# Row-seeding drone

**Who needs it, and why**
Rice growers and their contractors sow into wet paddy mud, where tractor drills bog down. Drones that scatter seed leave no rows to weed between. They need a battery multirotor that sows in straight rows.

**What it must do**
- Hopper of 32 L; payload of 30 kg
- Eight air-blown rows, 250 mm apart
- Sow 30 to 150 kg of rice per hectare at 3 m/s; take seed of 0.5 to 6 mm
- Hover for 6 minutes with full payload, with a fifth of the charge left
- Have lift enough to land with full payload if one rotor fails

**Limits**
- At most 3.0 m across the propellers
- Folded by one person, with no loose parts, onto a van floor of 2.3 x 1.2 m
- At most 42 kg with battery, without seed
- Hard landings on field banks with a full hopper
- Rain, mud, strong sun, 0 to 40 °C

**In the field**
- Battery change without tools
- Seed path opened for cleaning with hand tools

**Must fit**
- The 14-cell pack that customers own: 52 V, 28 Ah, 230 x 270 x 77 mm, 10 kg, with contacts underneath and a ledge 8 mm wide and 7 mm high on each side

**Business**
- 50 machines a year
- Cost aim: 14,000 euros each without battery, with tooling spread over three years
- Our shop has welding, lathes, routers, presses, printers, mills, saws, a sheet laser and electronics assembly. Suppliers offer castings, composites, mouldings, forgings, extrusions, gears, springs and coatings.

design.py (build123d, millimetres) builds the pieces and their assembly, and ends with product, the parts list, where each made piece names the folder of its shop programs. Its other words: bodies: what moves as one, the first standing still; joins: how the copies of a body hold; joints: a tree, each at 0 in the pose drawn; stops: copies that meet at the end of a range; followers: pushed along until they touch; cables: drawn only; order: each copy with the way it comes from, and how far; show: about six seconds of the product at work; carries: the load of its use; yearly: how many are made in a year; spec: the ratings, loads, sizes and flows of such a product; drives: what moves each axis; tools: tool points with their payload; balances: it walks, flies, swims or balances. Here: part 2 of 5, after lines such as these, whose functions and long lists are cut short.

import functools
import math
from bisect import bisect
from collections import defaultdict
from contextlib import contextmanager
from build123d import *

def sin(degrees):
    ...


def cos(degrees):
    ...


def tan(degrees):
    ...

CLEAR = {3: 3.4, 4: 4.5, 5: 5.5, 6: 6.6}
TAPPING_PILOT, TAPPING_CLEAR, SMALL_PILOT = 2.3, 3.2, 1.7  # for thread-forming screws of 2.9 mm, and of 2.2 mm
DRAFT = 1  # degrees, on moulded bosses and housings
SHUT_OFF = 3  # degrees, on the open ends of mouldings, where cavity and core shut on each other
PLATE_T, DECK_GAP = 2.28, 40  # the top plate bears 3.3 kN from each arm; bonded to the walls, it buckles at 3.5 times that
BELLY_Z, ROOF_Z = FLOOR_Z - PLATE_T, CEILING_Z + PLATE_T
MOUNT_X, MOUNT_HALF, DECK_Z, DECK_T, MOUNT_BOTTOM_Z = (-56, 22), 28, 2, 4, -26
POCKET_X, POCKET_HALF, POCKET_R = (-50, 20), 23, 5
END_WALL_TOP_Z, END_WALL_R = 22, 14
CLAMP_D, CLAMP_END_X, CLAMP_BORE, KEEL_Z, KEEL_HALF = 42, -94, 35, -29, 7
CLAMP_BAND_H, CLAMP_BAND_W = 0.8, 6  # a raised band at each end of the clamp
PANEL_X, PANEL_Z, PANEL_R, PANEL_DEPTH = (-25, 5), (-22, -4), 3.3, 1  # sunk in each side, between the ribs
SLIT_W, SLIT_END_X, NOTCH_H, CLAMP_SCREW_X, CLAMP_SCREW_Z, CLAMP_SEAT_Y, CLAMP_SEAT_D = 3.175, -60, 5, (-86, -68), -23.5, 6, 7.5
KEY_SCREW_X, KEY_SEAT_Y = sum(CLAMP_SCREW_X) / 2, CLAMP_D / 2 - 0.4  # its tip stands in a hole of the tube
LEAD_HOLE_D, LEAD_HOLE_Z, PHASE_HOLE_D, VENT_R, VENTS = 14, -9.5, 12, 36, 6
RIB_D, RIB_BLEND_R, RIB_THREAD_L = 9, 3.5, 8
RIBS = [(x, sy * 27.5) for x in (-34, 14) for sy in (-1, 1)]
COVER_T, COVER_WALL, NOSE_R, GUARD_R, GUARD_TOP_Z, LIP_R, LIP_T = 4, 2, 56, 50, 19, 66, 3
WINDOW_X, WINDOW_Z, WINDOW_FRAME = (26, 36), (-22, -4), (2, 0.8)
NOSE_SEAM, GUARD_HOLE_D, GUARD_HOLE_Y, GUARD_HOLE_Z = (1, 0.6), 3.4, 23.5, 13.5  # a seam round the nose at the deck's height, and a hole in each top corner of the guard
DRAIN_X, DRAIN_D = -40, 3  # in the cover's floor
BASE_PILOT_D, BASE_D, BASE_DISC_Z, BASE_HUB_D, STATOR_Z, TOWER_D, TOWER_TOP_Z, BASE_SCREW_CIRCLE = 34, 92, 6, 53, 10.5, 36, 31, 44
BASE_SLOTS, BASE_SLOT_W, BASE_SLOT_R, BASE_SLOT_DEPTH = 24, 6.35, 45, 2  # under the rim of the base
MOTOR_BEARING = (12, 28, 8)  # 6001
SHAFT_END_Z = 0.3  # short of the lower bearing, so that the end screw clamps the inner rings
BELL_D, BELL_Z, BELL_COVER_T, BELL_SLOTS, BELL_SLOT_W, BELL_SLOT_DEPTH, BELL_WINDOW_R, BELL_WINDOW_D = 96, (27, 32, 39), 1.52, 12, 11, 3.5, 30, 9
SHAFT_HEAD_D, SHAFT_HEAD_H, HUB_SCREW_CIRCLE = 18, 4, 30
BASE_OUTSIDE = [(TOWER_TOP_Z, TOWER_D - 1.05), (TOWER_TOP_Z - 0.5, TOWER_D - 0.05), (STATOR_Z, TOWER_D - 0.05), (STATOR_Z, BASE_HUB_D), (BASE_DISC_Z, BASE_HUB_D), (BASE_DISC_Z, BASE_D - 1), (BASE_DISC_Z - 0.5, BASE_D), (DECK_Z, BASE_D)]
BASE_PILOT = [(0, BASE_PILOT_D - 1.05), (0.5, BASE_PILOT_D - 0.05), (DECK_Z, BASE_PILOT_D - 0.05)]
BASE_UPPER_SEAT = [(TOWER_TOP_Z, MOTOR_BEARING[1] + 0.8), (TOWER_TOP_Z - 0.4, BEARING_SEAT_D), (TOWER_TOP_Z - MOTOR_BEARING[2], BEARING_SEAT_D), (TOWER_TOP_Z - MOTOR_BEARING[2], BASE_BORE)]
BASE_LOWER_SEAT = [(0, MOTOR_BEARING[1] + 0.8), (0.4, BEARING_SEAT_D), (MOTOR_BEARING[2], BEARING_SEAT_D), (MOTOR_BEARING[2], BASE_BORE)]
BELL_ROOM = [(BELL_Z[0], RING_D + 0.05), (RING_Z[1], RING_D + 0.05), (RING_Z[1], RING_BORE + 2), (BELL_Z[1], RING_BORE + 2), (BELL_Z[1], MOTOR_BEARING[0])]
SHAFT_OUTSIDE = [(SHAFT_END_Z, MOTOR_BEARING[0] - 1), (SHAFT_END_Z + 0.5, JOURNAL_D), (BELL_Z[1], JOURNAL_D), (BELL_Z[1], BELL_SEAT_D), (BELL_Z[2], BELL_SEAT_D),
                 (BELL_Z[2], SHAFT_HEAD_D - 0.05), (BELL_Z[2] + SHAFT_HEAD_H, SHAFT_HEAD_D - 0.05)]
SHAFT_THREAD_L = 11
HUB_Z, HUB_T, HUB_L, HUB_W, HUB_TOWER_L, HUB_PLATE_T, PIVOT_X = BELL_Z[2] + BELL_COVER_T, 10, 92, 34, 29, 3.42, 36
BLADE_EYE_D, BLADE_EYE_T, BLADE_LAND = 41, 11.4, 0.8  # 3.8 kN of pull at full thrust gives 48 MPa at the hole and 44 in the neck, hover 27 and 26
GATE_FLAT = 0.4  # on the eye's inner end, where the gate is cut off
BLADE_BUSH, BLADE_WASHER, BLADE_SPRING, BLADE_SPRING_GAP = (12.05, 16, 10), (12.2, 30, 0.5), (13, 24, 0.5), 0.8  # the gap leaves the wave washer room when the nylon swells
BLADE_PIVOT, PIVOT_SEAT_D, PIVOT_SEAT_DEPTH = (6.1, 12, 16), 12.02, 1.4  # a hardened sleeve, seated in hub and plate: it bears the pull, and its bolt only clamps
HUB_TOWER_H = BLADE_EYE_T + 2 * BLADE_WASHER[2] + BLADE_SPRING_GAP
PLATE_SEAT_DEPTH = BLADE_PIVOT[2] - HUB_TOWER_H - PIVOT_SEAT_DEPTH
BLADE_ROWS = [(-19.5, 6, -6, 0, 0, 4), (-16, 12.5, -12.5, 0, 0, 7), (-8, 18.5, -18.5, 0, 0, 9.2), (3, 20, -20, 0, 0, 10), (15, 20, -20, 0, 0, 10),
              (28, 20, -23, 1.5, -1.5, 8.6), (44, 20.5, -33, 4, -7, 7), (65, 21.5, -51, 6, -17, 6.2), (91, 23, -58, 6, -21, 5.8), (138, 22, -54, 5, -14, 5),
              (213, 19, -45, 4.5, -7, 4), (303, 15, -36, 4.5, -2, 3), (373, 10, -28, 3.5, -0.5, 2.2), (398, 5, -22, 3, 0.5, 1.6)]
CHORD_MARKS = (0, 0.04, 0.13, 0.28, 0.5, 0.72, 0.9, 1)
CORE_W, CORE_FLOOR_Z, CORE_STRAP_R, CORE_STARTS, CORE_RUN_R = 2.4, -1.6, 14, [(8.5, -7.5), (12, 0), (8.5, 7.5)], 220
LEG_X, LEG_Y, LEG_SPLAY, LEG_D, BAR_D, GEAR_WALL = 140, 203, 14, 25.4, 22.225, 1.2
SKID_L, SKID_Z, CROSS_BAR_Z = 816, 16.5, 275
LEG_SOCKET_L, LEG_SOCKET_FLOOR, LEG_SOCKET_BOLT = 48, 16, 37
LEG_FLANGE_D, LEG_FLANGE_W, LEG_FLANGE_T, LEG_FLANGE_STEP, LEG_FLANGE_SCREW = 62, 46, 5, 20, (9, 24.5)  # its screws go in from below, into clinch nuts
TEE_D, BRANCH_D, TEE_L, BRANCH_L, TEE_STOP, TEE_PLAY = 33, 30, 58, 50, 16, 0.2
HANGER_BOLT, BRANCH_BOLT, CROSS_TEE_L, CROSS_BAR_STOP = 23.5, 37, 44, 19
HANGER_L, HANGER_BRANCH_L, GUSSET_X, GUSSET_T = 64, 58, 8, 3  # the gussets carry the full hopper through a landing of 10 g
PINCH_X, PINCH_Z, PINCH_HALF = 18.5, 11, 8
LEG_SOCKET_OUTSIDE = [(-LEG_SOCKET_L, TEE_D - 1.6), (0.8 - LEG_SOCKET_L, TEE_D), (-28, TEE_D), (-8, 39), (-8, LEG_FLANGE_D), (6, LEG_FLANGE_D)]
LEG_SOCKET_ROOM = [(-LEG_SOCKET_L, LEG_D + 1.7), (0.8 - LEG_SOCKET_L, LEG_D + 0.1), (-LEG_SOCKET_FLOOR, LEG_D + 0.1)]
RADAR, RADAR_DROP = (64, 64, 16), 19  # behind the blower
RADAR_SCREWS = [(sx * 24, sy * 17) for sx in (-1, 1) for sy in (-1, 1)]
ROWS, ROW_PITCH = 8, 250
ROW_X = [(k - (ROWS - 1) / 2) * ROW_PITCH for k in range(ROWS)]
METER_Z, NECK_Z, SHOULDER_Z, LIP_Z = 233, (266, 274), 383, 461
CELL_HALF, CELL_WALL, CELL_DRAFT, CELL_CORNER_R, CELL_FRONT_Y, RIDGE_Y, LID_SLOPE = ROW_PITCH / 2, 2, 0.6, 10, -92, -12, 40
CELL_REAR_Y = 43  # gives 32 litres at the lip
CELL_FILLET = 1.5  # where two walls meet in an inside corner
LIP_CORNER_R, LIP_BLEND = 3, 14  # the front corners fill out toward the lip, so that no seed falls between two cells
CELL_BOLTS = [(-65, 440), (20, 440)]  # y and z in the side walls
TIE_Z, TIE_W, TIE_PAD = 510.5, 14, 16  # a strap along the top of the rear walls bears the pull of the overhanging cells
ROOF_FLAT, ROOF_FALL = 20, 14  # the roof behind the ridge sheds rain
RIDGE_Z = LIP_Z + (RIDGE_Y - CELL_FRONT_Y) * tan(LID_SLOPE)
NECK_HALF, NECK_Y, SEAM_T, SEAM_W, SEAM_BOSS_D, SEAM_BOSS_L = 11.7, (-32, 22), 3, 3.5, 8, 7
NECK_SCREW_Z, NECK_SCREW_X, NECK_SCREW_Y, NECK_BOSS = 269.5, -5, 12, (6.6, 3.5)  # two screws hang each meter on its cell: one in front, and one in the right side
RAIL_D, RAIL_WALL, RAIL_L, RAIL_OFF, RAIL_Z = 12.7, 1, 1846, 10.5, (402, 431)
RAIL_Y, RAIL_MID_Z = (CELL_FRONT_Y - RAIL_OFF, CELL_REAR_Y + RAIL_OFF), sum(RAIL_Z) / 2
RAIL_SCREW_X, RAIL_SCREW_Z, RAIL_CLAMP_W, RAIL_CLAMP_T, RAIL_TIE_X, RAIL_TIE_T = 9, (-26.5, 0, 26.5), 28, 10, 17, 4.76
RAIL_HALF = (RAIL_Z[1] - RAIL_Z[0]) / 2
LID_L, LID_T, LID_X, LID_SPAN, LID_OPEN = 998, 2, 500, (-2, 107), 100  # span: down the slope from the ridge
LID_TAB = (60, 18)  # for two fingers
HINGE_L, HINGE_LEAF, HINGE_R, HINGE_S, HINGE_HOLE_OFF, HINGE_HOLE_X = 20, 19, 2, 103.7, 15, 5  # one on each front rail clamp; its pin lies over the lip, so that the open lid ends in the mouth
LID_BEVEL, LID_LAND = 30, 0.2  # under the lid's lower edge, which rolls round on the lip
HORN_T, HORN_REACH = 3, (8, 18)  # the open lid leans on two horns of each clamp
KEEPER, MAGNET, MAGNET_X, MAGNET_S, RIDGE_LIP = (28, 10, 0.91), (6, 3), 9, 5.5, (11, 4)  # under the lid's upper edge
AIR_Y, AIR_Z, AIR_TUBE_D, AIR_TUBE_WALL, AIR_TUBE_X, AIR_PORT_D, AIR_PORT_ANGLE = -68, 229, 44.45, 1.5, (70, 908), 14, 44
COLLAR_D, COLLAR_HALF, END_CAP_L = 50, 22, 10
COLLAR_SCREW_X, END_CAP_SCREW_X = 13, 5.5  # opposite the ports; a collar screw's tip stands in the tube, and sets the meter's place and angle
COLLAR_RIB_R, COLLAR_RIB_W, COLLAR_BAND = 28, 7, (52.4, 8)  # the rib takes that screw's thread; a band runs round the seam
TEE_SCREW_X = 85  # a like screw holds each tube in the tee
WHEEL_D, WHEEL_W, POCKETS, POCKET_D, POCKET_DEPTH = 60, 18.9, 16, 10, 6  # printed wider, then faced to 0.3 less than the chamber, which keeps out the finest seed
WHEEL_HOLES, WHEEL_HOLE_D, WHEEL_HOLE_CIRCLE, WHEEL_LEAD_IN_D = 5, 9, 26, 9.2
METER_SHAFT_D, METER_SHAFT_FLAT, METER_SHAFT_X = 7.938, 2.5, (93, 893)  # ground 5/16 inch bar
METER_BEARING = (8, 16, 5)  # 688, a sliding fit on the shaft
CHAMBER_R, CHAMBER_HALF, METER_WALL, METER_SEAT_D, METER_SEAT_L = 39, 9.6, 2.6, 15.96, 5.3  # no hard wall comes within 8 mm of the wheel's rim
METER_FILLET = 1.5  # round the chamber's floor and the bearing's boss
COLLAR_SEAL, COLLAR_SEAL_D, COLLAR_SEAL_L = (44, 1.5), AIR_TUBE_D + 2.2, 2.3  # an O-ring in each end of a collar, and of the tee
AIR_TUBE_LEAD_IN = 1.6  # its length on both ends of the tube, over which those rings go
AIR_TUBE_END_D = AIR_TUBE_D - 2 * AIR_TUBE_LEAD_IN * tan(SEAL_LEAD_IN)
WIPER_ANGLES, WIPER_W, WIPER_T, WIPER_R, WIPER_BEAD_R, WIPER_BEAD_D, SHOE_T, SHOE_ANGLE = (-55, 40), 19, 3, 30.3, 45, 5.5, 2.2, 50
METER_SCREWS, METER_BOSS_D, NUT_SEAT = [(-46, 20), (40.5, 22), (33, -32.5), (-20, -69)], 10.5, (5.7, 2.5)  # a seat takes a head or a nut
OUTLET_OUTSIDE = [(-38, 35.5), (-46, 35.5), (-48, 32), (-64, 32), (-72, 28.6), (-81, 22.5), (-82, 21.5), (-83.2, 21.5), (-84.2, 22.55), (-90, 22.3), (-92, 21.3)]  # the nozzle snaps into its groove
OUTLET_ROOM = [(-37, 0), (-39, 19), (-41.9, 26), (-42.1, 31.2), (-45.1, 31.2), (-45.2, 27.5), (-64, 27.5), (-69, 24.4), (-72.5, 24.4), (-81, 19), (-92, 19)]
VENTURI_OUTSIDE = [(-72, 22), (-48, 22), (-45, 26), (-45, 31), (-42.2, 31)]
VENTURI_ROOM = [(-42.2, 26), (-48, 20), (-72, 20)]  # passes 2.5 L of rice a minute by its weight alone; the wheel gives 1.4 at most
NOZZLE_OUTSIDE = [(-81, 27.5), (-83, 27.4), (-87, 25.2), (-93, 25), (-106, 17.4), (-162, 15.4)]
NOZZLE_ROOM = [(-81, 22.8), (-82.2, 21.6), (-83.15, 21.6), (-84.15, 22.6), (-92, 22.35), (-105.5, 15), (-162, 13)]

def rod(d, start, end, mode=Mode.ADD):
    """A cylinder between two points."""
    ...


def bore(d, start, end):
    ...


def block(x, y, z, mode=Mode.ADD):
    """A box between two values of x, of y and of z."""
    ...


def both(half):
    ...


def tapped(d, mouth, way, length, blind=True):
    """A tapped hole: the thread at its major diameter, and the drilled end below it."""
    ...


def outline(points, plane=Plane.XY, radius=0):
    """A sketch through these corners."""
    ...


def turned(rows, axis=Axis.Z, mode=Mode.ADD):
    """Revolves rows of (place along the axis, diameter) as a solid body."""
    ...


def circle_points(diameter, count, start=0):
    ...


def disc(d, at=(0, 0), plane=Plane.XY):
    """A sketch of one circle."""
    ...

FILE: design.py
# ================================================================ drive
def mount_plan(end_x):
    """The plan of the controller's box, with a rib for each cover screw."""
    with BuildSketch() as plan:
        with Locations(((MOUNT_X[0] + end_x) / 2, 0)):
            Rectangle(end_x - MOUNT_X[0], 2 * MOUNT_HALF)
        with Locations(*RIBS):
            Circle(RIB_D / 2)
        fillet([v for v in plan.vertices() if abs(abs(v.Y) - MOUNT_HALF) < 1e-4 and MOUNT_X[0] + 1 < v.X < end_x - 1], RIB_BLEND_R)
    return plan.sketch


def clamp_section(band=0):
    """The tube clamp, with a keel for its screws; a band stands so much above it."""
    r, half, keel = CLAMP_D / 2 + band, KEEL_HALF + band, KEEL_Z - band
    lean = math.degrees(math.acos(r / math.hypot(half, keel)) + math.atan2(half, -keel))
    touch = r * sin(lean), -r * cos(lean)
    with BuildSketch(Plane.YZ.offset(CLAMP_END_X)) as clamp:
        with BuildLine():
            ThreePointArc(touch, (0, r), (-touch[0], touch[1]))
            Polyline((-touch[0], touch[1]), (-half, keel), (half, keel), touch)
        make_face()
    return clamp.sketch


def make_motor_mount():
    with BuildPart() as mount:
        extrude(mount_plan(MOUNT_X[1]).moved(Pos(0, 0, MOUNT_BOTTOM_Z)), DECK_Z - MOUNT_BOTTOM_Z)
        with BuildSketch(Plane.YZ.offset(MOUNT_X[0])) as end_wall:
            with Locations((0, END_WALL_TOP_Z / 2)):
                Rectangle(2 * MOUNT_HALF, END_WALL_TOP_Z)
            fillet(end_wall.vertices().group_by(Axis.Y)[-1], END_WALL_R)
        extrude(amount=POCKET_X[0] - MOUNT_X[0])
        extrude(clamp_section(), MOUNT_X[0] - CLAMP_END_X, dir=(1, 0, 0))
        for x in (0, MOUNT_X[0] - CLAMP_END_X - CLAMP_BAND_W):
            extrude(clamp_section(CLAMP_BAND_H).moved(Pos(x, 0, 0)), CLAMP_BAND_W, dir=(1, 0, 0))
        for side in (-1, 1):
            with BuildSketch(Plane.XZ.offset(side * MOUNT_HALF)):
                with Locations((sum(PANEL_X) / 2, sum(PANEL_Z) / 2)):
                    RectangleRounded(PANEL_X[1] - PANEL_X[0], PANEL_Z[1] - PANEL_Z[0], PANEL_R)
            extrude(amount=-side * PANEL_DEPTH, mode=Mode.SUBTRACT)
        turned([(CLAMP_END_X, CLAMP_BORE + 1), (CLAMP_END_X + 0.5, CLAMP_BORE), (MOUNT_X[0], CLAMP_BORE)], Axis.X, Mode.SUBTRACT)
        with BuildSketch(Plane.XY.offset(MOUNT_BOTTOM_Z)):  # room for the controller
            with Locations((sum(POCKET_X) / 2, 0)):
                RectangleRounded(POCKET_X[1] - POCKET_X[0], 2 * POCKET_HALF, POCKET_R)
        extrude(amount=DECK_Z - DECK_T - MOUNT_BOTTOM_Z, mode=Mode.SUBTRACT)
        block((POCKET_X[1] - 1, MOUNT_X[1]), both(SLIT_W / 2), (MOUNT_BOTTOM_Z, MOUNT_BOTTOM_Z + NOTCH_H), Mode.SUBTRACT)  # notch for the lamp's lead
        with BuildSketch(Plane.XY.offset(KEEL_Z - CLAMP_BAND_H)):  # slit
            with Locations((SLIT_END_X - 25, 0)):
                SlotCenterToCenter(50, SLIT_W)
        extrude(amount=-KEEL_Z / 2, mode=Mode.SUBTRACT)
        bore(LEAD_HOLE_D, (MOUNT_X[0] - 1, 0, LEAD_HOLE_Z), (POCKET_X[0] + 1, 0, LEAD_HOLE_Z))
        for x in CLAMP_SCREW_X:
            bore(CLAMP_SEAT_D, (x, CLAMP_SEAT_Y, CLAMP_SCREW_Z), (x, CLAMP_D / 2, CLAMP_SCREW_Z))
            bore(CLEAR[4], (x, 0, CLAMP_SCREW_Z), (x, CLAMP_D / 2, CLAMP_SCREW_Z))
            tapped(4, (x, 0, CLAMP_SCREW_Z), (0, -1, 0), CLAMP_D / 2, blind=False)
        bore(CLAMP_SEAT_D, (KEY_SCREW_X, KEY_SEAT_Y, 0), (KEY_SCREW_X, CLAMP_D, 0))
        tapped(3, (KEY_SCREW_X, KEY_SEAT_Y, 0), (0, -1, 0), KEY_SEAT_Y, blind=False)
        for d, (x, y) in [(BASE_PILOT_D, (0, 0)), (PHASE_HOLE_D, (-VENT_R, 0)), *((CLEAR[4], p) for p in circle_points(BASE_SCREW_CIRCLE, 4, 45))]:
            bore(d, (x, y, DECK_Z - DECK_T), (x, y, DECK_Z))
        for x, y in RIBS:
            tapped(3, (x, y, MOUNT_BOTTOM_Z), (0, 0, 1), RIB_THREAD_L)
    return mount.part


def nose_plan(inner_r, outer_r, half, start_x):
    with BuildSketch() as plan:
        Circle(outer_r)
        if inner_r:
            Circle(inner_r, mode=Mode.SUBTRACT)
        with Locations((start_x + 50, 0)):
            Rectangle(100, 2 * half, mode=Mode.INTERSECT)
    return plan.sketch


def make_mount_cover():
    """Floor of the controller's box, with the nose that holds the lamp and guards the motor."""
    floor, start = Pos(0, 0, MOUNT_BOTTOM_Z - COVER_T), MOUNT_X[1] + 0.3
    with BuildPart() as cover:
        extrude(mount_plan(start + 1).moved(floor), COVER_T)
        extrude(nose_plan(0, NOSE_R, MOUNT_HALF, start).moved(floor), DECK_Z - 0.3 - floor.position.Z)
        extrude(nose_plan(GUARD_R, NOSE_R, MOUNT_HALF, start).moved(Pos(0, 0, DECK_Z - 1)), GUARD_TOP_Z - DECK_Z + 1)
        extrude(nose_plan(GUARD_R, LIP_R, MOUNT_HALF, start).moved(Pos(0, 0, GUARD_TOP_Z - LIP_T)), LIP_T)
        extrude(nose_plan(NOSE_R + 1, LIP_R - 4, MOUNT_HALF - 8, start).moved(Pos(0, 0, GUARD_TOP_Z - LIP_T)), LIP_T, mode=Mode.SUBTRACT)  # the lip is a loop
        extrude(nose_plan(0, GUARD_R, MOUNT_HALF - COVER_WALL, start - 1).moved(Pos(0, 0, MOUNT_BOTTOM_Z)), -MOUNT_BOTTOM_Z + DECK_Z, mode=Mode.SUBTRACT)
        extrude(nose_plan(NOSE_R - NOSE_SEAM[1], NOSE_R + 1, MOUNT_HALF, start).moved(Pos(0, 0, DECK_Z - 1)), -NOSE_SEAM[0], mode=Mode.SUBTRACT)
        rim, proud = WINDOW_FRAME
        for side in (-1, 1):
            block((WINDOW_X[0] - rim, WINDOW_X[1] + rim), (side * MOUNT_HALF, side * (MOUNT_HALF + proud)), (WINDOW_Z[0] - rim, WINDOW_Z[1] + rim))
            bore(GUARD_HOLE_D, (0, side * GUARD_HOLE_Y, GUARD_HOLE_Z), (NOSE_R, side * GUARD_HOLE_Y, GUARD_HOLE_Z))
        block(WINDOW_X, both(MOUNT_HALF + proud), WINDOW_Z, Mode.SUBTRACT)
        with Locations((DRAIN_X, 0)):
            Hole(DRAIN_D / 2)
        with Locations(*RIBS):
            Hole(CLEAR[3] / 2)
    return cover.part


def make_motor_base():
    with BuildPart() as base:
        turned([*BASE_OUTSIDE, *reversed(BASE_PILOT)])
        turned([*BASE_UPPER_SEAT, *reversed(BASE_LOWER_SEAT)], mode=Mode.SUBTRACT)
        with PolarLocations(VENT_R, VENTS):  # cooling air; the phase leads take the inner one
            Hole(PHASE_HOLE_D / 2)
        with BuildSketch(Plane.XY.offset(DECK_Z)):
            with PolarLocations(BASE_SLOT_R + 5, BASE_SLOTS, 180 / BASE_SLOTS):
                SlotCenterToCenter(10, BASE_SLOT_W)
        extrude(amount=BASE_SLOT_DEPTH, mode=Mode.SUBTRACT)
        for x, y in circle_points(BASE_SCREW_CIRCLE, 4, 45):
            tapped(4, (x, y, DECK_Z), (0, 0, 1), STATOR_Z - DECK_Z, blind=False)
    return base.part


def make_motor_bell():
    with BuildPart() as bell:
        turned([(BELL_Z[0], BELL_D), (BELL_Z[2], BELL_D)])
        turned([*BELL_ROOM, (BELL_Z[2] - 0.4, MOTOR_BEARING[0]), (BELL_Z[2], MOTOR_BEARING[0] + 0.8)], mode=Mode.SUBTRACT)
        with BuildSketch(Plane.XY.offset(BELL_Z[2])):  # channels that pump the cooling air out at the rim
            with PolarLocations(BELL_WINDOW_R + 15, BELL_SLOTS):
                SlotCenterToCenter(30, BELL_SLOT_W)
        extrude(amount=-BELL_SLOT_DEPTH, mode=Mode.SUBTRACT)
        with PolarLocations(BELL_WINDOW_R, BELL_SLOTS):
            Hole(BELL_WINDOW_D / 2)
        with PolarLocations(HUB_SCREW_CIRCLE / 2, 4, 45):
            Hole(4 / 2)  # tapped M4
    return bell.part


def make_bell_cover():
    with BuildPart() as cover:
        extrude(disc(BELL_D), BELL_COVER_T)
        Hole(SHAFT_HEAD_D / 2 + 0.2)
        with PolarLocations(HUB_SCREW_CIRCLE / 2, 4, 45):
            Hole(CLEAR[4] / 2)
    return cover.part


def make_motor_shaft():
    with BuildPart() as shaft:
        turned(SHAFT_OUTSIDE)
        tapped(5, (0, 0, SHAFT_END_Z), (0, 0, 1), SHAFT_THREAD_L)
    return shaft.part


# ================================================================ propeller
def hub_plan():
    """A bar with its corners cut back toward the blades' pivots."""
    x, y = HUB_L / 2, HUB_W / 2
    return outline([(-x, -9), (-18, -y), (18, -y), (x, -9), (x, 9), (18, y), (-18, y), (-x, 9)], radius=6)


def make_prop_hub():
    with BuildPart() as hub:
        extrude(hub_plan(), HUB_T)
        block(both(HUB_TOWER_L / 2), both(HUB_W / 2), (HUB_T, HUB_T + HUB_TOWER_H))
        Hole(SHAFT_HEAD_D / 2)
        with PolarLocations(HUB_SCREW_CIRCLE / 2, 4, 45):
            Hole(CLEAR[4] / 2)
        with GridLocations(2 * PIVOT_X, 1, 2, 1):
            Hole(6 / 2)  # tapped M6
        for x in both(PIVOT_X):
            bore(PIVOT_SEAT_D, (x, 0, HUB_T - PIVOT_SEAT_DEPTH), (x, 0, HUB_T))
    return hub.part


def hub_plate_blank():
    with BuildPart() as plate:
        extrude(hub_plan(), HUB_PLATE_T)
        Hole(12 / 2)
        with PolarLocations(HUB_SCREW_CIRCLE / 2, 4, 45):
            Hole(CLEAR[4] / 2)
        with GridLocations(2 * PIVOT_X, 1, 2, 1):
            Hole(CLEAR[6] / 2)
    return plate.part


def make_hub_plate():
    with BuildPart() as plate:
        add(hub_plate_blank())
        for x in both(PIVOT_X):
            bore(PIVOT_SEAT_D, (x, 0, 0), (x, 0, PLATE_SEAT_DEPTH))
    return plate.part


def between(rows, x):
    """The row at x, on curves that pass through the given rows and never overshoot them."""
    rates = [[(v - u) / (b[0] - a[0]) for u, v in zip(a, b)] for a, b in zip(rows, rows[1:])]
    slopes = [rates[0], *([2 * p * q / (p + q) if p * q > 0 else 0 for p, q in zip(a, b)] for a, b in zip(rates, rates[1:])), rates[-1]]
    k = min(max(bisect([row[0] for row in rows], x) - 1, 0), len(rows) - 2)
    h = rows[k + 1][0] - rows[k][0]
    t = (x - rows[k][0]) / h
    return [(1 + 2 * t) * (1 - t) ** 2 * a + t * (1 - t) ** 2 * h * p + t * t * (3 - 2 * t) * b + t * t * (t - 1) * h * q for a, b, p, q in zip(rows[k], rows[k + 1], slopes[k], slopes[k + 1])]


def blade_stations(count=24):
    """Sections that lie close at the root and wider toward the tip."""
    first, last = BLADE_ROWS[0][0], BLADE_ROWS[-1][0]
    return [between(BLADE_ROWS, first + (last - first) * (0.16 * t + 1.34 * t * t - 0.5 * t ** 3)) for t in (k / (count - 1) for k in range(count))]


def aerofoil_point(row, s, side, hand):
    """On the upper (1) or lower (-1) face or the mean line (0), a share s of the chord behind the leading edge."""
    x, lead_y, trail_y, lead_z, trail_z, thick = row
    wing = min(max((x - 15) / 45, 0), 1)  # the shank's lens turns into a cambered aerofoil
    nose = s ** (1 - 0.4 * wing)
    swell = (4 * nose * (1 - nose)) ** (0.6 + 0.3 * wing)
    camber = 0.16 * wing * (lead_y - trail_y) * s * (1 - s)
    return Vector(x, hand * (lead_y + (trail_y - lead_y) * s), lead_z + (trail_z - lead_z) * s + camber + side * (BLADE_LAND + (thick - BLADE_LAND) * swell) / 2)


def aerofoil(row, hand):
    upper, lower = ([aerofoil_point(row, s, side, hand) for s in CHORD_MARKS] for side in (1, -1))
    marks = list(CHORD_MARKS)
    return Face(Wire([Edge.make_spline(upper, parameters=marks), Edge.make_line(upper[-1], lower[-1]), Edge.make_spline(lower, parameters=marks), Edge.make_line(lower[0], upper[0])]))


def core_section(x, y, half=False):
    """A groove seen along the pull."""
    r, mouth = CORE_W / 2, CORE_W / 2 + BLADE_EYE_T * tan(DRAFT)
    with BuildSketch() as section:
        with BuildLine():
            side = Line((mouth, BLADE_EYE_T), (r, 0))
            floor = TangentArc(side @ 1, (-r, 0), tangent=side % 1)
            Polyline((-r, 0), (-mouth, BLADE_EYE_T), side @ 0)
        make_face()
        if half:
            split(bisect_by=Plane.YZ)
    return Plane.YZ.offset(x) * Pos(y, CORE_FLOOR_Z - (floor @ 0.5).Y) * section.sketch


def blade_cores():
    with BuildPart() as cores:
        revolve(core_section(0, CORE_STRAP_R), Axis.Z, 180)
        for x, y in CORE_STARTS:
            revolve(core_section(x, y, half=True), Axis((x, y, 0), (0, 0, 1)))
        for x, y in [*CORE_STARTS, (0, -CORE_STRAP_R), (0, CORE_STRAP_R)]:
            revolve(core_section(x, y), Axis((x, y, CORE_FLOOR_Z + CORE_RUN_R), (0, -1, 0)), 18)
    return cores.part


def make_blade(hand):
    """hand 1 turns anticlockwise seen from above, -1 is its mirror image. The blades of a rotor are paired by their moments."""
    with BuildPart() as blade:
        loft([aerofoil(row, hand) for row in blade_stations()])
        turned([(-BLADE_EYE_T / 2, BLADE_EYE_D - 0.4), (0, BLADE_EYE_D), (BLADE_EYE_T / 2, BLADE_EYE_D - 0.4)])
        flat, lean = GATE_FLAT - BLADE_EYE_D / 2, BLADE_EYE_T * tan(DRAFT)
        extrude(outline([(flat, 0), (flat + lean, BLADE_EYE_T), (-BLADE_EYE_D, 0), (flat + lean, -BLADE_EYE_T)], Plane.XZ), BLADE_EYE_D / 2, both=True, mode=Mode.SUBTRACT)
        Hole((BLADE_BUSH[1] + 0.15) / 2)
        add(blade_cores(), mode=Mode.SUBTRACT)
    return blade.part


# ================================================================ landing gear
def down_leg(z):
    """How far down a leg the height z lies."""
    return (BELLY_Z - z) / cos(LEG_SPLAY)


def leg_x(z):
    return LEG_X + (BELLY_Z - z) * tan(LEG_SPLAY)


LEG_L = down_leg(SKID_Z) - TEE_STOP - LEG_SOCKET_FLOOR
LEG_BOLTS = (LEG_SOCKET_BOLT, down_leg(RAIL_MID_Z) - HANGER_BOLT, down_leg(RAIL_MID_Z) + HANGER_BOLT, down_leg(SKID_Z) - BRANCH_BOLT)
LEG_HOLES = [LEG_L + LEG_SOCKET_FLOOR - s for s in LEG_BOLTS]
SKID_HOLES = [SKID_L / 2 + y for y in both(LEG_Y)]
CROSS_BAR_L = 2 * (leg_x(CROSS_BAR_Z) - CROSS_BAR_STOP)
CROSS_BAR_HOLES = [BRANCH_BOLT - CROSS_BAR_STOP, CROSS_BAR_L - BRANCH_BOLT + CROSS_BAR_STOP]
STUB_L = [LEG_Y - TEE_STOP - abs(y) - RAIL_CLAMP_T for y in RAIL_Y]
BELLY_ON_LEG = Plane((0, 0, 0), x_dir=(cos(LEG_SPLAY), 0, -sin(LEG_SPLAY)), z_dir=(sin(LEG_SPLAY), 0, cos(LEG_SPLAY)))


def socket_for(d, floor, mouth):
    """A bore for a tube, with a lead-in."""
    way = (Vector(mouth) - Vector(floor)).normalized()
    bore(d + TEE_PLAY, floor, mouth)
    add(Solid.make_cone((d + TEE_PLAY) / 2, (d + TEE_PLAY) / 2 + 0.8, 0.8, Plane(Vector(mouth) - way * 0.8, z_dir=way)), mode=Mode.SUBTRACT)

def make_leg_socket():
    with BuildPart() as socket:
        turned(LEG_SOCKET_OUTSIDE)
        turned(LEG_SOCKET_ROOM, mode=Mode.SUBTRACT)
        extrude(disc(2 * LEG_FLANGE_D, plane=BELLY_ON_LEG), 20, mode=Mode.SUBTRACT)
        with BuildSketch(BELLY_ON_LEG):  # flanks and screw holes of the flange
            with GridLocations(LEG_FLANGE_W + 12, 1, 2, 1):
                Rectangle(12, LEG_FLANGE_D)
            with GridLocations(2 * LEG_FLANGE_SCREW[0], 2 * LEG_FLANGE_SCREW[1], 2, 2):
                Circle(CLEAR[4] / 2)
        extrude(amount=-16, mode=Mode.SUBTRACT)
        with BuildSketch(BELLY_ON_LEG.offset(-LEG_FLANGE_T)):  # level seats for the heads
            with GridLocations(1, 2 * LEG_FLANGE_STEP + 12, 1, 2):
                Rectangle(LEG_FLANGE_D, 12)
        extrude(amount=-12, mode=Mode.SUBTRACT)
        bore(CLEAR[5], (0, -TEE_D, -LEG_SOCKET_BOLT), (0, TEE_D, -LEG_SOCKET_BOLT))
    return socket.part


def tee_run(length):
    """The sleeve of a tee, along z."""
    turned([(-length / 2, TEE_D - 2), (1 - length / 2, TEE_D), (length / 2 - 1, TEE_D), (length / 2, TEE_D - 2)])


def tee_bore(length):
    for side in (-1, 1):
        socket_for(LEG_D, (0, 0, 0), (0, 0, side * length / 2))


def make_hanger_tee():
    """Bolted on a leg; its branch, along +y, takes the stub that carries the hopper."""
    gusset = [(0, 2 - HANGER_L / 2), (14, 2 - HANGER_L / 2), (HANGER_BRANCH_L - 6, -10), (HANGER_BRANCH_L - 6, 10), (14, HANGER_L / 2 - 2), (0, HANGER_L / 2 - 2)]
    with BuildPart() as tee:
        tee_run(HANGER_L)
        rod(TEE_D - 0.6, (0, 0, 0), (0, HANGER_BRANCH_L, 0))
        for x in both(GUSSET_X + GUSSET_T / 2):
            extrude(outline(gusset, Plane.YZ.offset(x)), GUSSET_T / 2, both=True)
        tee_bore(HANGER_L)
        socket_for(BAR_D, (0, TEE_STOP, 0), (0, HANGER_BRANCH_L, 0))
        for z in both(HANGER_BOLT):
            bore(CLEAR[5], (0, -TEE_D, z), (0, TEE_D, z))
    return tee.part


def make_cross_tee():
    """Pinched on a leg; its branch is level."""
    way = Vector(-cos(LEG_SPLAY), 0, sin(LEG_SPLAY))
    with BuildPart() as tee:
        tee_run(CROSS_TEE_L)
        rod(BRANCH_D, (0, 0, 0), way * BRANCH_L)
        with BuildSketch(Plane.XZ):
            with Locations((PINCH_X - 3, 0)):
                RectangleRounded(15, CROSS_TEE_L - 10, 4)
        extrude(amount=PINCH_HALF, both=True)
        tee_bore(CROSS_TEE_L)
        socket_for(BAR_D, way * CROSS_BAR_STOP, way * BRANCH_L)
        block((0, TEE_D), both(0.75), both(CROSS_TEE_L), Mode.SUBTRACT)
        bore(CLEAR[5], way * BRANCH_BOLT + Vector(0, -TEE_D, 0), way * BRANCH_BOLT + Vector(0, TEE_D, 0))
        for z in both(PINCH_Z):
            bore(TAPPING_PILOT, (PINCH_X, 0, z), (PINCH_X, TEE_D, z))
            bore(TAPPING_CLEAR, (PINCH_X, 0, z), (PINCH_X, -TEE_D, z))
    return tee.part


def make_skid_tee():
    """The skid runs along z; the branch, along +x, takes the leg."""
    with BuildPart() as tee:
        tee_run(TEE_L)
        rod(TEE_D - 0.6, (0, 0, 0), (BRANCH_L, 0, 0))
        tee_bore(TEE_L)
        socket_for(LEG_D, (TEE_STOP, 0, 0), (BRANCH_L, 0, 0))
        bore(CLEAR[5], (0, -TEE_D, 0), (0, TEE_D, 0))
        bore(CLEAR[5], (BRANCH_BOLT, 0, -TEE_D), (BRANCH_BOLT, 0, TEE_D))
    return tee.part


def rail_eyes(width, radius):
    """A link round both rails, along x."""
    with BuildSketch(Plane.YZ) as link:
        SlotCenterToCenter(2 * RAIL_HALF, 2 * radius, rotation=90)
    extrude(link.sketch, width / 2, both=True)


def make_rail_block():
    """Joins a stub, along -y, to two rails."""
    with BuildPart() as link:
        rail_eyes(BRANCH_D + 2, RAIL_CLAMP_T - 0.5)
        rod(BRANCH_D, (0, 0, 0), (0, -RAIL_CLAMP_T - 30, 0))
        socket_for(BAR_D, (0, -RAIL_CLAMP_T, 0), (0, -RAIL_CLAMP_T - 30, 0))
        for z in both(RAIL_HALF):
            for side in (-1, 1):
                socket_for(RAIL_D, (0, 0, z), (side * (BRANCH_D / 2 + 1), 0, z))
    return link.part


def make_radar_bracket():
    with BuildPart() as bracket:
        rod(BRANCH_D, (-12, 0, 0), (12, 0, 0))
        block(both(12), both(8), (-RADAR_DROP, 0))
        with BuildSketch(Plane.XY.offset(-RADAR_DROP)):
            RectangleRounded(RADAR[0] - 4, 44, 4)
        extrude(amount=3)
        for side in (-1, 1):
            socket_for(BAR_D, (0, 0, 0), (side * 12, 0, 0))
        with Locations(*RADAR_SCREWS):
            Hole(CLEAR[3] / 2)
    return bracket.part


# ================================================================ hopper; a cell's origin is on its meter's axis
def cell_ring(z, half, front, rear, radius, front_radius=None):
    """Half of a cell's plan at one height, drawn in toward its side wall."""
    lean = half * tan(CELL_DRAFT)
    with BuildSketch(Plane.XY.offset(z - METER_Z)) as ring:
        Polygon((0, front), (half, front + lean), (half, rear - lean), (0, rear), align=None)
        for y, r in ((front, front_radius or radius), (rear, radius)):
            fillet(ring.vertices().sort_by_distance((half, y, 0))[0], r)
    return ring.sketch.face()


def cell_rings(wall):
    """Neck, funnel and bin; with a wall, the room inside them."""
    rise = wall * 0.4
    neck, bin_ = (NECK_HALF - wall, NECK_Y[0] + wall, NECK_Y[1] - wall, 3 - wall), (CELL_HALF - wall, CELL_FRONT_Y + wall, CELL_REAR_Y - wall, CELL_CORNER_R - wall)
    rings = [cell_ring(NECK_Z[0] - 1 - wall, *neck), cell_ring(NECK_Z[1] + rise, *neck), cell_ring(SHOULDER_Z + rise, *bin_), cell_ring(LIP_Z - LIP_BLEND + rise, *bin_)]
    return rings + [cell_ring(z, *bin_, LIP_CORNER_R - wall) for z in (LIP_Z - 1 + rise, RIDGE_Z + 5 + wall)]


def funnel_y(z, side):
    """The funnel's front (0) or rear (1) face at the seam."""
    top = (CELL_FRONT_Y, CELL_REAR_Y)[side]
    return NECK_Y[side] + (top - NECK_Y[side]) * min((z - NECK_Z[1]) / (SHOULDER_Z - NECK_Z[1]), 1)


SEAM_SCREWS = [(funnel_y(z, side) + off, z - METER_Z) for z, side, off in ((305, 0, -4.4), (350, 0, -4.4), (305, 1, 3.9), (492, 1, 3.8))]
RAIL_PILOTS = [(0, z) for z in RAIL_SCREW_Z] + [(1, 0)]  # front or rear, and height from between the rails


def lid_plane(rise=0, seen_from=(0, 0, 0)):
    """The slope that the lids lie on, or one above it; its origin is on the ridge and its -y runs down."""
    return Plane(Vector(0, RIDGE_Y, RIDGE_Z) - Vector(seen_from), x_dir=(1, 0, 0), z_dir=(0, -sin(LID_SLOPE), cos(LID_SLOPE))).offset(rise)


def on_slope(points, seen_from):
    """Points given down the lids' slope and above it, as y and z."""
    return [tuple(lid_plane(0, seen_from).from_local_coords((0, -s, rise)))[1:] for s, rise in points]


def on_open_lid(reach):
    """A point of the open lid's outer face, that far from the hinge, given down the slope and above it."""
    return HINGE_S - reach * cos(LID_OPEN) - HINGE_R * sin(LID_OPEN), LID_T + HINGE_R + reach * sin(LID_OPEN) - HINGE_R * cos(LID_OPEN)


def drafted(points, length, mode=Mode.ADD, draft=DRAFT):
    """A moulded feature: an outline in the parting face x = 0, drawn in as it rises."""
    section = outline(points, Plane.YZ).face()
    extrude(section if section.normal_at().X > 0 else -section, length, taper=draft, mode=mode)


def drafted_boss(d, at, length, mode=Mode.ADD, start=0):
    add(Solid.make_cone(d / 2, d / 2 - abs(length) * tan(DRAFT), abs(length), Plane((start, *at), z_dir=(length, 0, 0))), mode=mode)


def leaning_end(x, z, way):
    """Trims an open end that looks up (1) or down (-1). It passes through x and z, and stands further out at the parting face."""
    slope = [(x + run, z - way * run * tan(SHUT_OFF)) for run in both(30)]
    extrude(outline([*slope, (x + 30, z + way * 10), (x - 30, z + way * 10)], Plane.XZ), 60, both=True, mode=Mode.SUBTRACT)


def edges_between(part, low, high):
    """The edges that lie between two heights, but for those in the parting face."""
    return [edge for edge in part.edges() if (edge @ 0.5).X > 0.1 and all(low < (edge @ t).Z < high for t in (0, 1))]


def cell_roof(z, front=RIDGE_Y):
    """The outline of all that lies under the roof, as far forward as the ridge."""
    return [(-200, -50), (200, -50), (200, z - (200 - RIDGE_Y - ROOF_FLAT) * tan(ROOF_FALL)), (RIDGE_Y + ROOF_FLAT, z), (front, z)]


@functools.cache
def cell_skin():
    """The outside of the right half of a cell."""
    ridge, mid, throat = RIDGE_Z - METER_Z, RAIL_MID_Z - METER_Z, NECK_Z[1] - METER_Z
    low = LIP_Z - METER_Z - 40 * tan(LID_SLOPE)
    with BuildPart() as skin:
        loft(cell_rings(0), ruled=True)
        fillet(edges_between(skin, throat - 1, throat + 1), CELL_FILLET)
        leaning_end(NECK_HALF, NECK_Z[0] - METER_Z, -1)
        drafted([*cell_roof(ridge), (CELL_FRONT_Y - 40, low), (-200, low)], CELL_HALF + 1, Mode.INTERSECT, CELL_DRAFT)
        for side, out in ((0, -1), (1, 1)):  # seam rib, with seats for the rails
            edge = [(SEAM_W, NECK_Z[1] + 10), (SEAM_W, SHOULDER_Z - 6), (RAIL_OFF - 0.5, SHOULDER_Z + 2), (RAIL_OFF - 0.5, RAIL_MID_Z + 32), (SEAM_W, RAIL_MID_Z + 37)] + [(SEAM_W, TIE_Z - TIE_W / 2 + 1)] * side
            back = [(-1, edge[-1][1]), (-1, SHOULDER_Z), (-1, edge[0][1])]
            drafted([(funnel_y(z, side) + out * off, z - METER_Z) for off, z in edge + back], SEAM_T)
            for z in both(RAIL_HALF):
                bore(RAIL_D, (0, RAIL_Y[side], mid + z), (SEAM_T, RAIL_Y[side], mid + z))
        for side, z in RAIL_PILOTS:
            inner, outer = (CELL_FRONT_Y + 1, RAIL_Y[0] + 0.5) if side == 0 else (CELL_REAR_Y - 1, RAIL_Y[1] - 0.5)
            drafted([(inner, mid + z - 3), (outer, mid + z - 3), (outer, mid + z + 3), (inner, mid + z + 3)], RAIL_SCREW_X + 3.5)
        pad = [(CELL_REAR_Y + off, TIE_Z - METER_Z + end * TIE_W / 2) for off, end in ((-1, -1), (SEAM_W, -1), (SEAM_W, 1), (-1, 1))]
        drafted(pad, TIE_PAD, draft=CELL_DRAFT)
        for at in SEAM_SCREWS:
            drafted_boss(SEAM_BOSS_D + 1.5, at, SEAM_BOSS_L)
    return skin.part


@functools.cache
def cell_room():
    """The seed room of the right half, open at the neck and under the lid."""
    under, shoulder = RIDGE_Z - METER_Z - CELL_WALL, SHOULDER_Z - METER_Z
    heel, tip = on_slope([(RIDGE_LIP[0], -RIDGE_LIP[1]), (RIDGE_LIP[0], 30)], (0, 0, METER_Z))  # a lip under the ridge holds the lid's magnet
    knee = heel[0] + (under - heel[1]) / tan(LID_SLOPE)
    with BuildPart() as room:
        drafted([*cell_roof(under, knee), heel, tip, (-200, tip[1])], CELL_HALF + 1, draft=CELL_DRAFT)
        fillet(room.edges().filter_by(lambda edge: edge.length > CELL_HALF and heel[0] - 1 < edge.center().Y < RIDGE_Y + ROOF_FLAT + 1 and edge.center().Z > 0), CELL_WALL)
        loft(cell_rings(CELL_WALL), ruled=True, mode=Mode.INTERSECT)
        fillet(edges_between(room, shoulder, shoulder + CELL_WALL), CELL_FILLET)
        fillet(room.edges().sort_by_distance((CELL_HALF, RIDGE_Y + ROOF_FLAT / 2, under))[0], CELL_FILLET)  # it runs on all round the roof
    return room.part


def cell_moulding(hand):
    """A half as it leaves the mould: the right one (1) clears the seam screws, the left one (-1) takes their threads."""
    with BuildPart() as half:
        add(cell_skin())
        add(cell_room(), mode=Mode.SUBTRACT)
        for y, z in SEAM_SCREWS:
            bore(TAPPING_CLEAR if hand > 0 else TAPPING_PILOT, (0, y, z), (SEAM_BOSS_L, y, z))
        if hand < 0:
            mirror(about=Plane.YZ, mode=Mode.REPLACE)
    return half.part


def neck_screw(hand, out=METER_WALL + NECK_BOSS[1]):
    """Where the neck screw of that half lies so far outside the cell, and the way it goes in."""
    z = NECK_SCREW_Z - METER_Z
    return ((NECK_HALF + out, NECK_SCREW_Y, z), (-1, 0, 0)) if hand > 0 else ((NECK_SCREW_X, NECK_Y[0] - out, z), (0, 1, 0))


def cell_pilots(hand):
    """Mouth, way, diameter and depth of the holes that are drilled after moulding."""
    holes = [((hand * RAIL_SCREW_X, RAIL_Y[side], RAIL_MID_Z - METER_Z + z), (0, 1 - 2 * side, 0), TAPPING_PILOT, 14) for side, z in RAIL_PILOTS]
    holes += [((hand * CELL_HALF, y, z - METER_Z), (-hand, 0, 0), CLEAR[5], CELL_WALL + 3) for y, z in CELL_BOLTS]
    holes += [((hand * RAIL_SCREW_X, CELL_REAR_Y + SEAM_W, TIE_Z - METER_Z), (0, -1, 0), CLEAR[5], SEAM_W + CELL_WALL + 3), (*neck_screw(hand, 0), TAPPING_CLEAR, CELL_WALL + 2)]
    slope = lid_plane(0, (0, 0, METER_Z))
    return holes + [(tuple(slope.from_local_coords((MAGNET_X, -MAGNET_S, 0))), tuple(-slope.z_dir), MAGNET[0] + 0.1, RIDGE_LIP[1] + 3)] * (hand > 0)


def make_cell_half(hand):
    with BuildPart() as half:
        add(cell_moulding(hand))
        for mouth, way, d, depth in cell_pilots(hand):
            bore(d, mouth, Vector(mouth) + Vector(way) * depth)
    return half.part


TIE_BOLT_X = [x + off for x in ROW_X for off in both(RAIL_SCREW_X)]


def make_hopper_tie():
    with BuildPart() as tie:
        with BuildSketch():
            SlotCenterToCenter(2 * TIE_BOLT_X[-1] + 4, TIE_W)
        extrude(amount=PLATE_T)
        with Locations(*[(x, 0) for x in TIE_BOLT_X]):
            Hole(CLEAR[5] / 2)
    return tie.part


LID_ROWS_X = [x - LID_X for x in ROW_X[ROWS // 2:]]
FRONT_RAILS = (0, RAIL_Y[0], RAIL_MID_Z)
HINGE_SEAT = lid_plane().from_local_coords((0, -HINGE_S, LID_T + HINGE_R)) - Vector(0, 0, HINGE_R)  # under the pin; the fixed leaf lies level


def make_rail_clamp(front):
    """Presses two rails into a cell's seats, from -y. The front one reaches up to the lid and carries a hinge."""
    heights = RAIL_SCREW_Z if front else (0,)
    _, pin_y, top = HINGE_SEAT - Vector(FRONT_RAILS)
    shelf = pin_y - 5
    horn = on_slope(map(on_open_lid, HORN_REACH), FRONT_RAILS) + [(-RAIL_CLAMP_T, top + 8), (-RAIL_CLAMP_T, top), (shelf, top)]
    with BuildPart() as clamp:
        with BuildSketch(Plane.XZ):
            with Locations((0, 6.5 * front)):
                RectangleRounded(RAIL_CLAMP_W, 77 if front else 50, 4)
        extrude(amount=RAIL_CLAMP_T)
        block(both(20), (-0.5, 1), both(60), Mode.SUBTRACT)  # the gap that the screws close
        for z in both(RAIL_HALF):
            bore(RAIL_D, (-20, 0, z), (20, 0, z))
        for x in both(RAIL_SCREW_X):
            for z in heights:
                bore(TAPPING_CLEAR, (x, 0, z), (x, -RAIL_CLAMP_T, z))
        if front:
            block(both(RAIL_CLAMP_W / 2), (-RAIL_CLAMP_T, shelf), (top - 7, top))  # shelf for the hinge
            for side in (-1, 1):
                extrude(outline(horn, Plane.YZ.offset(side * (RAIL_CLAMP_W - HORN_T) / 2)), HORN_T / 2, both=True)
                bore(TAPPING_PILOT, (side * HINGE_HOLE_X, pin_y - HINGE_HOLE_OFF, top), (side * HINGE_HOLE_X, pin_y - HINGE_HOLE_OFF, top - 8))
    return clamp.part


def make_rail_tie():
    with BuildPart() as tie:
        with BuildSketch():
            SlotCenterToCenter(2 * RAIL_HALF, 2 * RAIL_CLAMP_T)
        extrude(amount=RAIL_TIE_T)
        with GridLocations(2 * RAIL_HALF, 1, 2, 1):
            Hole(RAIL_D / 2 + 0.1)
    return tie.part


def make_centre_stop():
    """Ties the front rails together at the middle; a screw bears on each."""
    with BuildPart() as stop:
        rail_eyes(16, RAIL_CLAMP_T - 0.5)
        block(both(6), (-RAIL_D / 2 - 6.5, 0), (-RAIL_HALF - 5, RAIL_HALF + 18))
        block(both(3), (-8, 0), (RAIL_HALF, RAIL_HALF + 38))
        for z in both(RAIL_HALF):
            bore(RAIL_D + TEE_PLAY, (-10, 0, z), (10, 0, z))
            bore(TAPPING_PILOT, (0, 0, z), (0, -20, z))
    return stop.part


def lid_plan():
    with BuildSketch() as plan:
        with Locations((0, -sum(LID_SPAN) / 2)):
            Rectangle(LID_L, LID_SPAN[1] - LID_SPAN[0])
        with Locations((0, -LID_SPAN[0])):
            Rectangle(LID_TAB[0], 2 * LID_TAB[1])
        fillet(plan.vertices(), 4)
    return plan.sketch


LID_HOLES = [(x + off, HINGE_HOLE_OFF - HINGE_S) for x in LID_ROWS_X for off in both(HINGE_HOLE_X)]
KEEPER_SEAT = (KEEPER[0] + 0.4, KEEPER[1] + 0.4, 3.3)


def make_lid():
    """z = 0 is its underside, in which the keepers lie flush."""
    with BuildPart() as lid:
        extrude(lid_plan(), LID_T)
        edge, rise = -LID_SPAN[1], LID_T - LID_LAND
        extrude(outline([(edge, 0), (edge + rise / tan(LID_BEVEL), 0), (edge, rise)], Plane.YZ), LID_L / 2, both=True, mode=Mode.SUBTRACT)
        with BuildSketch():
            with Locations(*[(x, -MAGNET_S) for x in LID_ROWS_X]):
                RectangleRounded(*KEEPER_SEAT)
        extrude(amount=KEEPER[2], mode=Mode.SUBTRACT)
        with Locations(*LID_HOLES):
            Hole(CLEAR[3] / 2)
    return lid.part


def make_lid_keeper():
    with BuildPart() as keeper:
        with BuildSketch():
            RectangleRounded(*KEEPER[:2], 3.2)
        extrude(amount=KEEPER[2])
    return keeper.part


# ================================================================ meter; origin on the wheel's axis
AIR_AT = Vector(0, AIR_Y, AIR_Z - METER_Z)
AIR_WAY = Vector(0, cos(AIR_PORT_ANGLE), -sin(AIR_PORT_ANGLE))
AIR_END, AIR_ACROSS = AIR_AT + AIR_WAY * 81, AIR_WAY.cross(Vector(1, 0, 0))
FUNNEL_FOOT = 0.3 - VENTURI_ROOM[0][0]


def on_wheel(r, angle):
    """The point at that radius, so many degrees aft of the top."""
    return r * sin(angle), r * cos(angle)


def funnel(r):
    """Two slopes of 45 degrees that touch that circle and lead to the venturi."""
    (y, z), foot = on_wheel(r, 135), r / sin(45) - FUNNEL_FOOT
    return [(-y, z), (-foot, -FUNNEL_FOOT), (foot, -FUNNEL_FOOT), (y, z)]


def wiper_slot(angle, half):
    return [tuple(Vector(on_wheel(r, angle)) + Vector(on_wheel(off, angle + 90)))[:2] for r, off in ((WIPER_R, -half), (WIPER_BEAD_R, -half), (WIPER_BEAD_R, half), (WIPER_R, half))]


def nut_seats():
    with BuildSketch(Plane.YZ.offset(SEAM_BOSS_L)) as seats:
        with Locations(*METER_SCREWS):
            RegularPolygon(NUT_SEAT[0] / 2, 6, major_radius=False)
    return seats.sketch


@functools.cache
def meter_skin(hand):
    """The outside of a half of the meter housing, built toward +x."""
    side, top = CHAMBER_HALF + METER_WALL, NECK_Z[1] - METER_Z - 1
    front, rear = NECK_Y[0] - METER_WALL, NECK_Y[1] + METER_WALL
    rib = [(r, end * COLLAR_RIB_W / 2) for r, end in ((AIR_TUBE_D / 2, -1), (COLLAR_RIB_R, -1), (COLLAR_RIB_R, 1), (AIR_TUBE_D / 2, 1))]
    with BuildPart() as skin:
        turned(OUTLET_OUTSIDE)
        rod(AIR_PORT_D + 2 * METER_WALL, AIR_AT, AIR_END)
        block((-30, 0), both(150), both(150), Mode.SUBTRACT)
        drafted_boss(2 * (CHAMBER_R + METER_WALL), (0, 0), side)
        drafted_boss(METER_BEARING[1] + 5, (0, 0), side + METER_SEAT_L - 0.1)
        fillet(skin.edges().filter_by(GeomType.CIRCLE).sort_by_distance((side, 0, 0))[0], METER_FILLET)
        drafted([(front, top + 1), (front, 26), (rear, 26), (rear, top + 1)], NECK_HALF + METER_WALL)  # inlet
        leaning_end(NECK_HALF, top, 1)
        leaning_end(0, OUTLET_OUTSIDE[-1][0], -1)
        (boss, proud), z = NECK_BOSS, NECK_SCREW_Z - METER_Z
        if hand > 0:
            drafted_boss(boss, (NECK_SCREW_Y, z), NECK_HALF + METER_WALL + proud)
        else:
            drafted([(front + 1, z - boss / 2), (front + 1, z + boss / 2), (front - proud, z + boss / 2), (front - proud, z - boss / 2)], boss / 2 - NECK_SCREW_X, draft=CELL_DRAFT)
        drafted(funnel(CHAMBER_R + METER_WALL + 0.3), side + 0.4)  # outlet
        for angle in WIPER_ANGLES:
            drafted_boss(WIPER_BEAD_D + 2 * METER_WALL, on_wheel(WIPER_BEAD_R, angle), side - 0.4)
        drafted_boss(COLLAR_D, (AIR_AT.Y, AIR_AT.Z), COLLAR_HALF)
        with BuildSketch(Plane.YZ) as band:  # it ends short of the wheel's housing
            with Locations((AIR_AT.Y, AIR_AT.Z)):
                Circle(COLLAR_BAND[0] / 2)
            with Locations((AIR_AT.Y + COLLAR_D / 2, AIR_AT.Z)):
                Rectangle(20, 2 * COLLAR_D, mode=Mode.SUBTRACT)
        extrude(band.sketch, COLLAR_BAND[1], taper=DRAFT)
        drafted([tuple(AIR_AT - AIR_WAY * r + AIR_ACROSS * off)[1:] for r, off in rib], COLLAR_SCREW_X + 4)
        drafted([(-52, 12), (-52, -22), (-20, -48), (-20, -20), (-36, 22)], 1.5)  # web
        for at in METER_SCREWS:
            drafted_boss(METER_BOSS_D, at, SEAM_BOSS_L)
        extrude(nut_seats(), -NUT_SEAT[1], taper=DRAFT, mode=Mode.SUBTRACT)
        drafted_boss(COLLAR_SEAL_D + 0.03, (AIR_AT.Y, AIR_AT.Z), -COLLAR_SEAL_L, Mode.SUBTRACT, COLLAR_HALF)  # seat for the O-ring
    return skin.part


def meter_room():
    """The wheel's chamber, with the inlet above it and the funnel below, and the socket for the cell's neck."""
    seat, top = NECK_Z[0] - METER_Z - 0.15, NECK_Z[1] - METER_Z + 5
    front, rear = NECK_Y[0] + CELL_WALL, NECK_Y[1] + 0.15
    with BuildPart() as socket:
        drafted([(NECK_Y[0] - 0.15, seat - 1), (rear, seat - 1), (rear, top), (NECK_Y[0] - 0.15, top)], NECK_HALF + 0.1, draft=CELL_DRAFT)
        leaning_end(NECK_HALF, seat, -1)
    with BuildPart() as room:
        drafted_boss(2 * CHAMBER_R, (0, 0), CHAMBER_HALF)
        drafted([(front, top), (front, 20), (rear, 20), (rear, top)], CHAMBER_HALF, draft=CELL_DRAFT)
        drafted(funnel(CHAMBER_R - 0.3), CHAMBER_HALF)
        fillet([edge for edge in room.faces().sort_by(Axis.X)[-1].edges() if 1 - FUNNEL_FOOT < edge.center().Z < top - 1], METER_FILLET)
        add(socket.part)
    return room.part


def meter_moulding(hand):
    """The left (-1) or right (1) half. Both are only screwed to cell and tube; the outer one slides off along the tube for cleaning."""
    wide = COLLAR_HALF * tan(CELL_DRAFT)
    with BuildPart() as half:
        add(meter_skin(hand))
        add(meter_room(), mode=Mode.SUBTRACT)
        for angle in WIPER_ANGLES:
            drafted(wiper_slot(angle, WIPER_T / 2 + 0.1), CHAMBER_HALF, Mode.SUBTRACT)
            drafted_boss(WIPER_BEAD_D + 0.2, on_wheel(WIPER_BEAD_R, angle), CHAMBER_HALF, Mode.SUBTRACT)
        turned(OUTLET_ROOM, mode=Mode.SUBTRACT)
        bore(AIR_PORT_D, AIR_AT, AIR_END)
        add(Solid.make_cone(AIR_TUBE_D / 2 + 0.08 + wide, AIR_TUBE_D / 2 + 0.08, COLLAR_HALF, Plane(AIR_AT, z_dir=(1, 0, 0))), mode=Mode.SUBTRACT)
        drafted_boss(METER_SHAFT_D + 1.2, (0, 0), 20, Mode.SUBTRACT)
        if hand > 0:
            drafted_boss(13, (0, 0), CHAMBER_HALF + METER_SEAT_L + 0.4, Mode.SUBTRACT)  # clears the inner ring; a dust lip stays behind it
            drafted_boss(METER_SEAT_D - 0.4, (0, 0), METER_SEAT_L, Mode.SUBTRACT, CHAMBER_HALF)
        for at in METER_SCREWS:
            drafted_boss(CLEAR[3] + 0.2, at, SEAM_BOSS_L, Mode.SUBTRACT)
        if hand < 0:
            mirror(about=Plane.YZ, mode=Mode.REPLACE)
    return half.part


def collar_screw(hand):
    """Where the screw of that half bears on its collar."""
    return AIR_AT + Vector(hand * COLLAR_SCREW_X, 0, 0) - AIR_WAY * (COLLAR_RIB_R - (COLLAR_SCREW_X - 3) * tan(DRAFT))


def meter_pilots(hand):
    """Mouth, way, diameter and depth of the holes that are drilled after moulding."""
    return [(mouth, way, TAPPING_PILOT, 8) for mouth, way in ((collar_screw(hand), AIR_WAY), neck_screw(hand))]


def make_meter_half(hand):
    with BuildPart() as half:
        add(meter_moulding(hand))
        for mouth, way, d, depth in meter_pilots(hand):
            bore(d, mouth, Vector(mouth) + Vector(way) * depth)
        if hand > 0:
            bore(METER_SEAT_D, (CHAMBER_HALF, 0, 0), (CHAMBER_HALF + METER_SEAT_L, 0, 0))  # bearing seat, bored
    return half.part


def flatted(d, flat):
    """A round section with one flat, toward +y."""
    with BuildSketch() as section:
        Circle(d / 2)
        with Locations((0, flat + d / 2)):
            Rectangle(d, d, mode=Mode.SUBTRACT)
    return section.sketch


WHEEL_BORE = (METER_SHAFT_D + 0.3, METER_SHAFT_FLAT + 0.15)


def make_meter_wheel():
    with BuildPart() as wheel:
        with BuildSketch(mode=Mode.PRIVATE) as star:
            Circle(WHEEL_D / 2)
            with PolarLocations((WHEEL_D + POCKET_D) / 2 - POCKET_DEPTH, POCKETS):
                Circle(POCKET_D / 2, mode=Mode.SUBTRACT)
        add(Solid.extrude_linear_with_rotation(star.sketch.face(), (0, 0, 0), (0, 0, WHEEL_W), 360 / POCKETS))
        extrude(flatted(*WHEEL_BORE), WHEEL_W, mode=Mode.SUBTRACT)
        with PolarLocations(WHEEL_HOLE_CIRCLE / 2, WHEEL_HOLES, 90):
            Hole(WHEEL_HOLE_D / 2)
        for z, way in ((0, 1), (WHEEL_W, -1)):  # lead-ins for the shaft
            turned([(z, WHEEL_LEAD_IN_D), (z + way * (WHEEL_LEAD_IN_D - 1) / 2, 1)], mode=Mode.SUBTRACT)
    return wheel.part


def make_wiper():
    """Origin on the wheel's axis: the stem stands along y, and the shoe follows the wheel toward +x."""
    half, back = WIPER_T / 2, WIPER_R + SHOE_T
    heel, toe, knee = on_wheel(WIPER_R, 0), on_wheel(WIPER_R, SHOE_ANGLE - 4), (half, math.sqrt(back ** 2 - half ** 2))
    with BuildPart() as wiper:
        with BuildSketch():
            with BuildLine():
                Polyline(knee, (half, WIPER_BEAD_R), (-half, WIPER_BEAD_R), (-half, WIPER_R + half), heel)
                RadiusArc(heel, toe, WIPER_R)
                Polyline(toe, on_wheel(back - 1, SHOE_ANGLE), on_wheel(back, SHOE_ANGLE))
                RadiusArc(on_wheel(back, SHOE_ANGLE), knee, -back)
            make_face()
            with Locations((0, WIPER_BEAD_R)):
                Circle(WIPER_BEAD_D / 2)
        extrude(amount=WIPER_W / 2, both=True, taper=DRAFT)
    return wiper.part


def solid_of(rows):
    with BuildPart() as body:
        turned(rows)
    return body.part


def make_turned(outside, room):
    with BuildPart() as piece:
        turned(outside)
        turned(room, mode=Mode.SUBTRACT)
    return piece.part


def make_venturi():
    """Seed falls through it; the air leaves the ring between its tip and the housing."""
    return make_turned(VENTURI_OUTSIDE, VENTURI_ROOM)


def make_nozzle():
    return make_turned(NOZZLE_OUTSIDE, NOZZLE_ROOM)


def make_meter_shaft():
    with BuildPart() as shaft:
        extrude(flatted(METER_SHAFT_D, METER_SHAFT_FLAT), METER_SHAFT_X[1] - METER_SHAFT_X[0])
    return shaft.part


AIR_TUBE_L, AIR_PORTS = AIR_TUBE_X[1] - AIR_TUBE_X[0], [x - AIR_TUBE_X[0] for x in ROW_X[ROWS // 2:]]
AIR_TUBE_HOLES = [TEE_SCREW_X - AIR_TUBE_X[0]] + [z + off for z in AIR_PORTS for off in both(COLLAR_SCREW_X)] + [AIR_TUBE_L - END_CAP_SCREW_X]
AIR_TUBE_OUTSIDE = [(0, AIR_TUBE_END_D), (AIR_TUBE_LEAD_IN, AIR_TUBE_D), (AIR_TUBE_L - AIR_TUBE_LEAD_IN, AIR_TUBE_D), (AIR_TUBE_L, AIR_TUBE_END_D)]


def make_air_tube():
    with BuildPart() as tube:
        turned(AIR_TUBE_OUTSIDE)
        bore(AIR_TUBE_D - 2 * AIR_TUBE_WALL, (0, 0, 0), (0, 0, AIR_TUBE_L))
        for z in AIR_PORTS:
            bore(AIR_PORT_D, (0, 0, z), (AIR_TUBE_D, 0, z))
        for z in AIR_TUBE_HOLES:
            bore(TAPPING_CLEAR, (0, 0, z), (-AIR_TUBE_D, 0, z))
    return tube.part
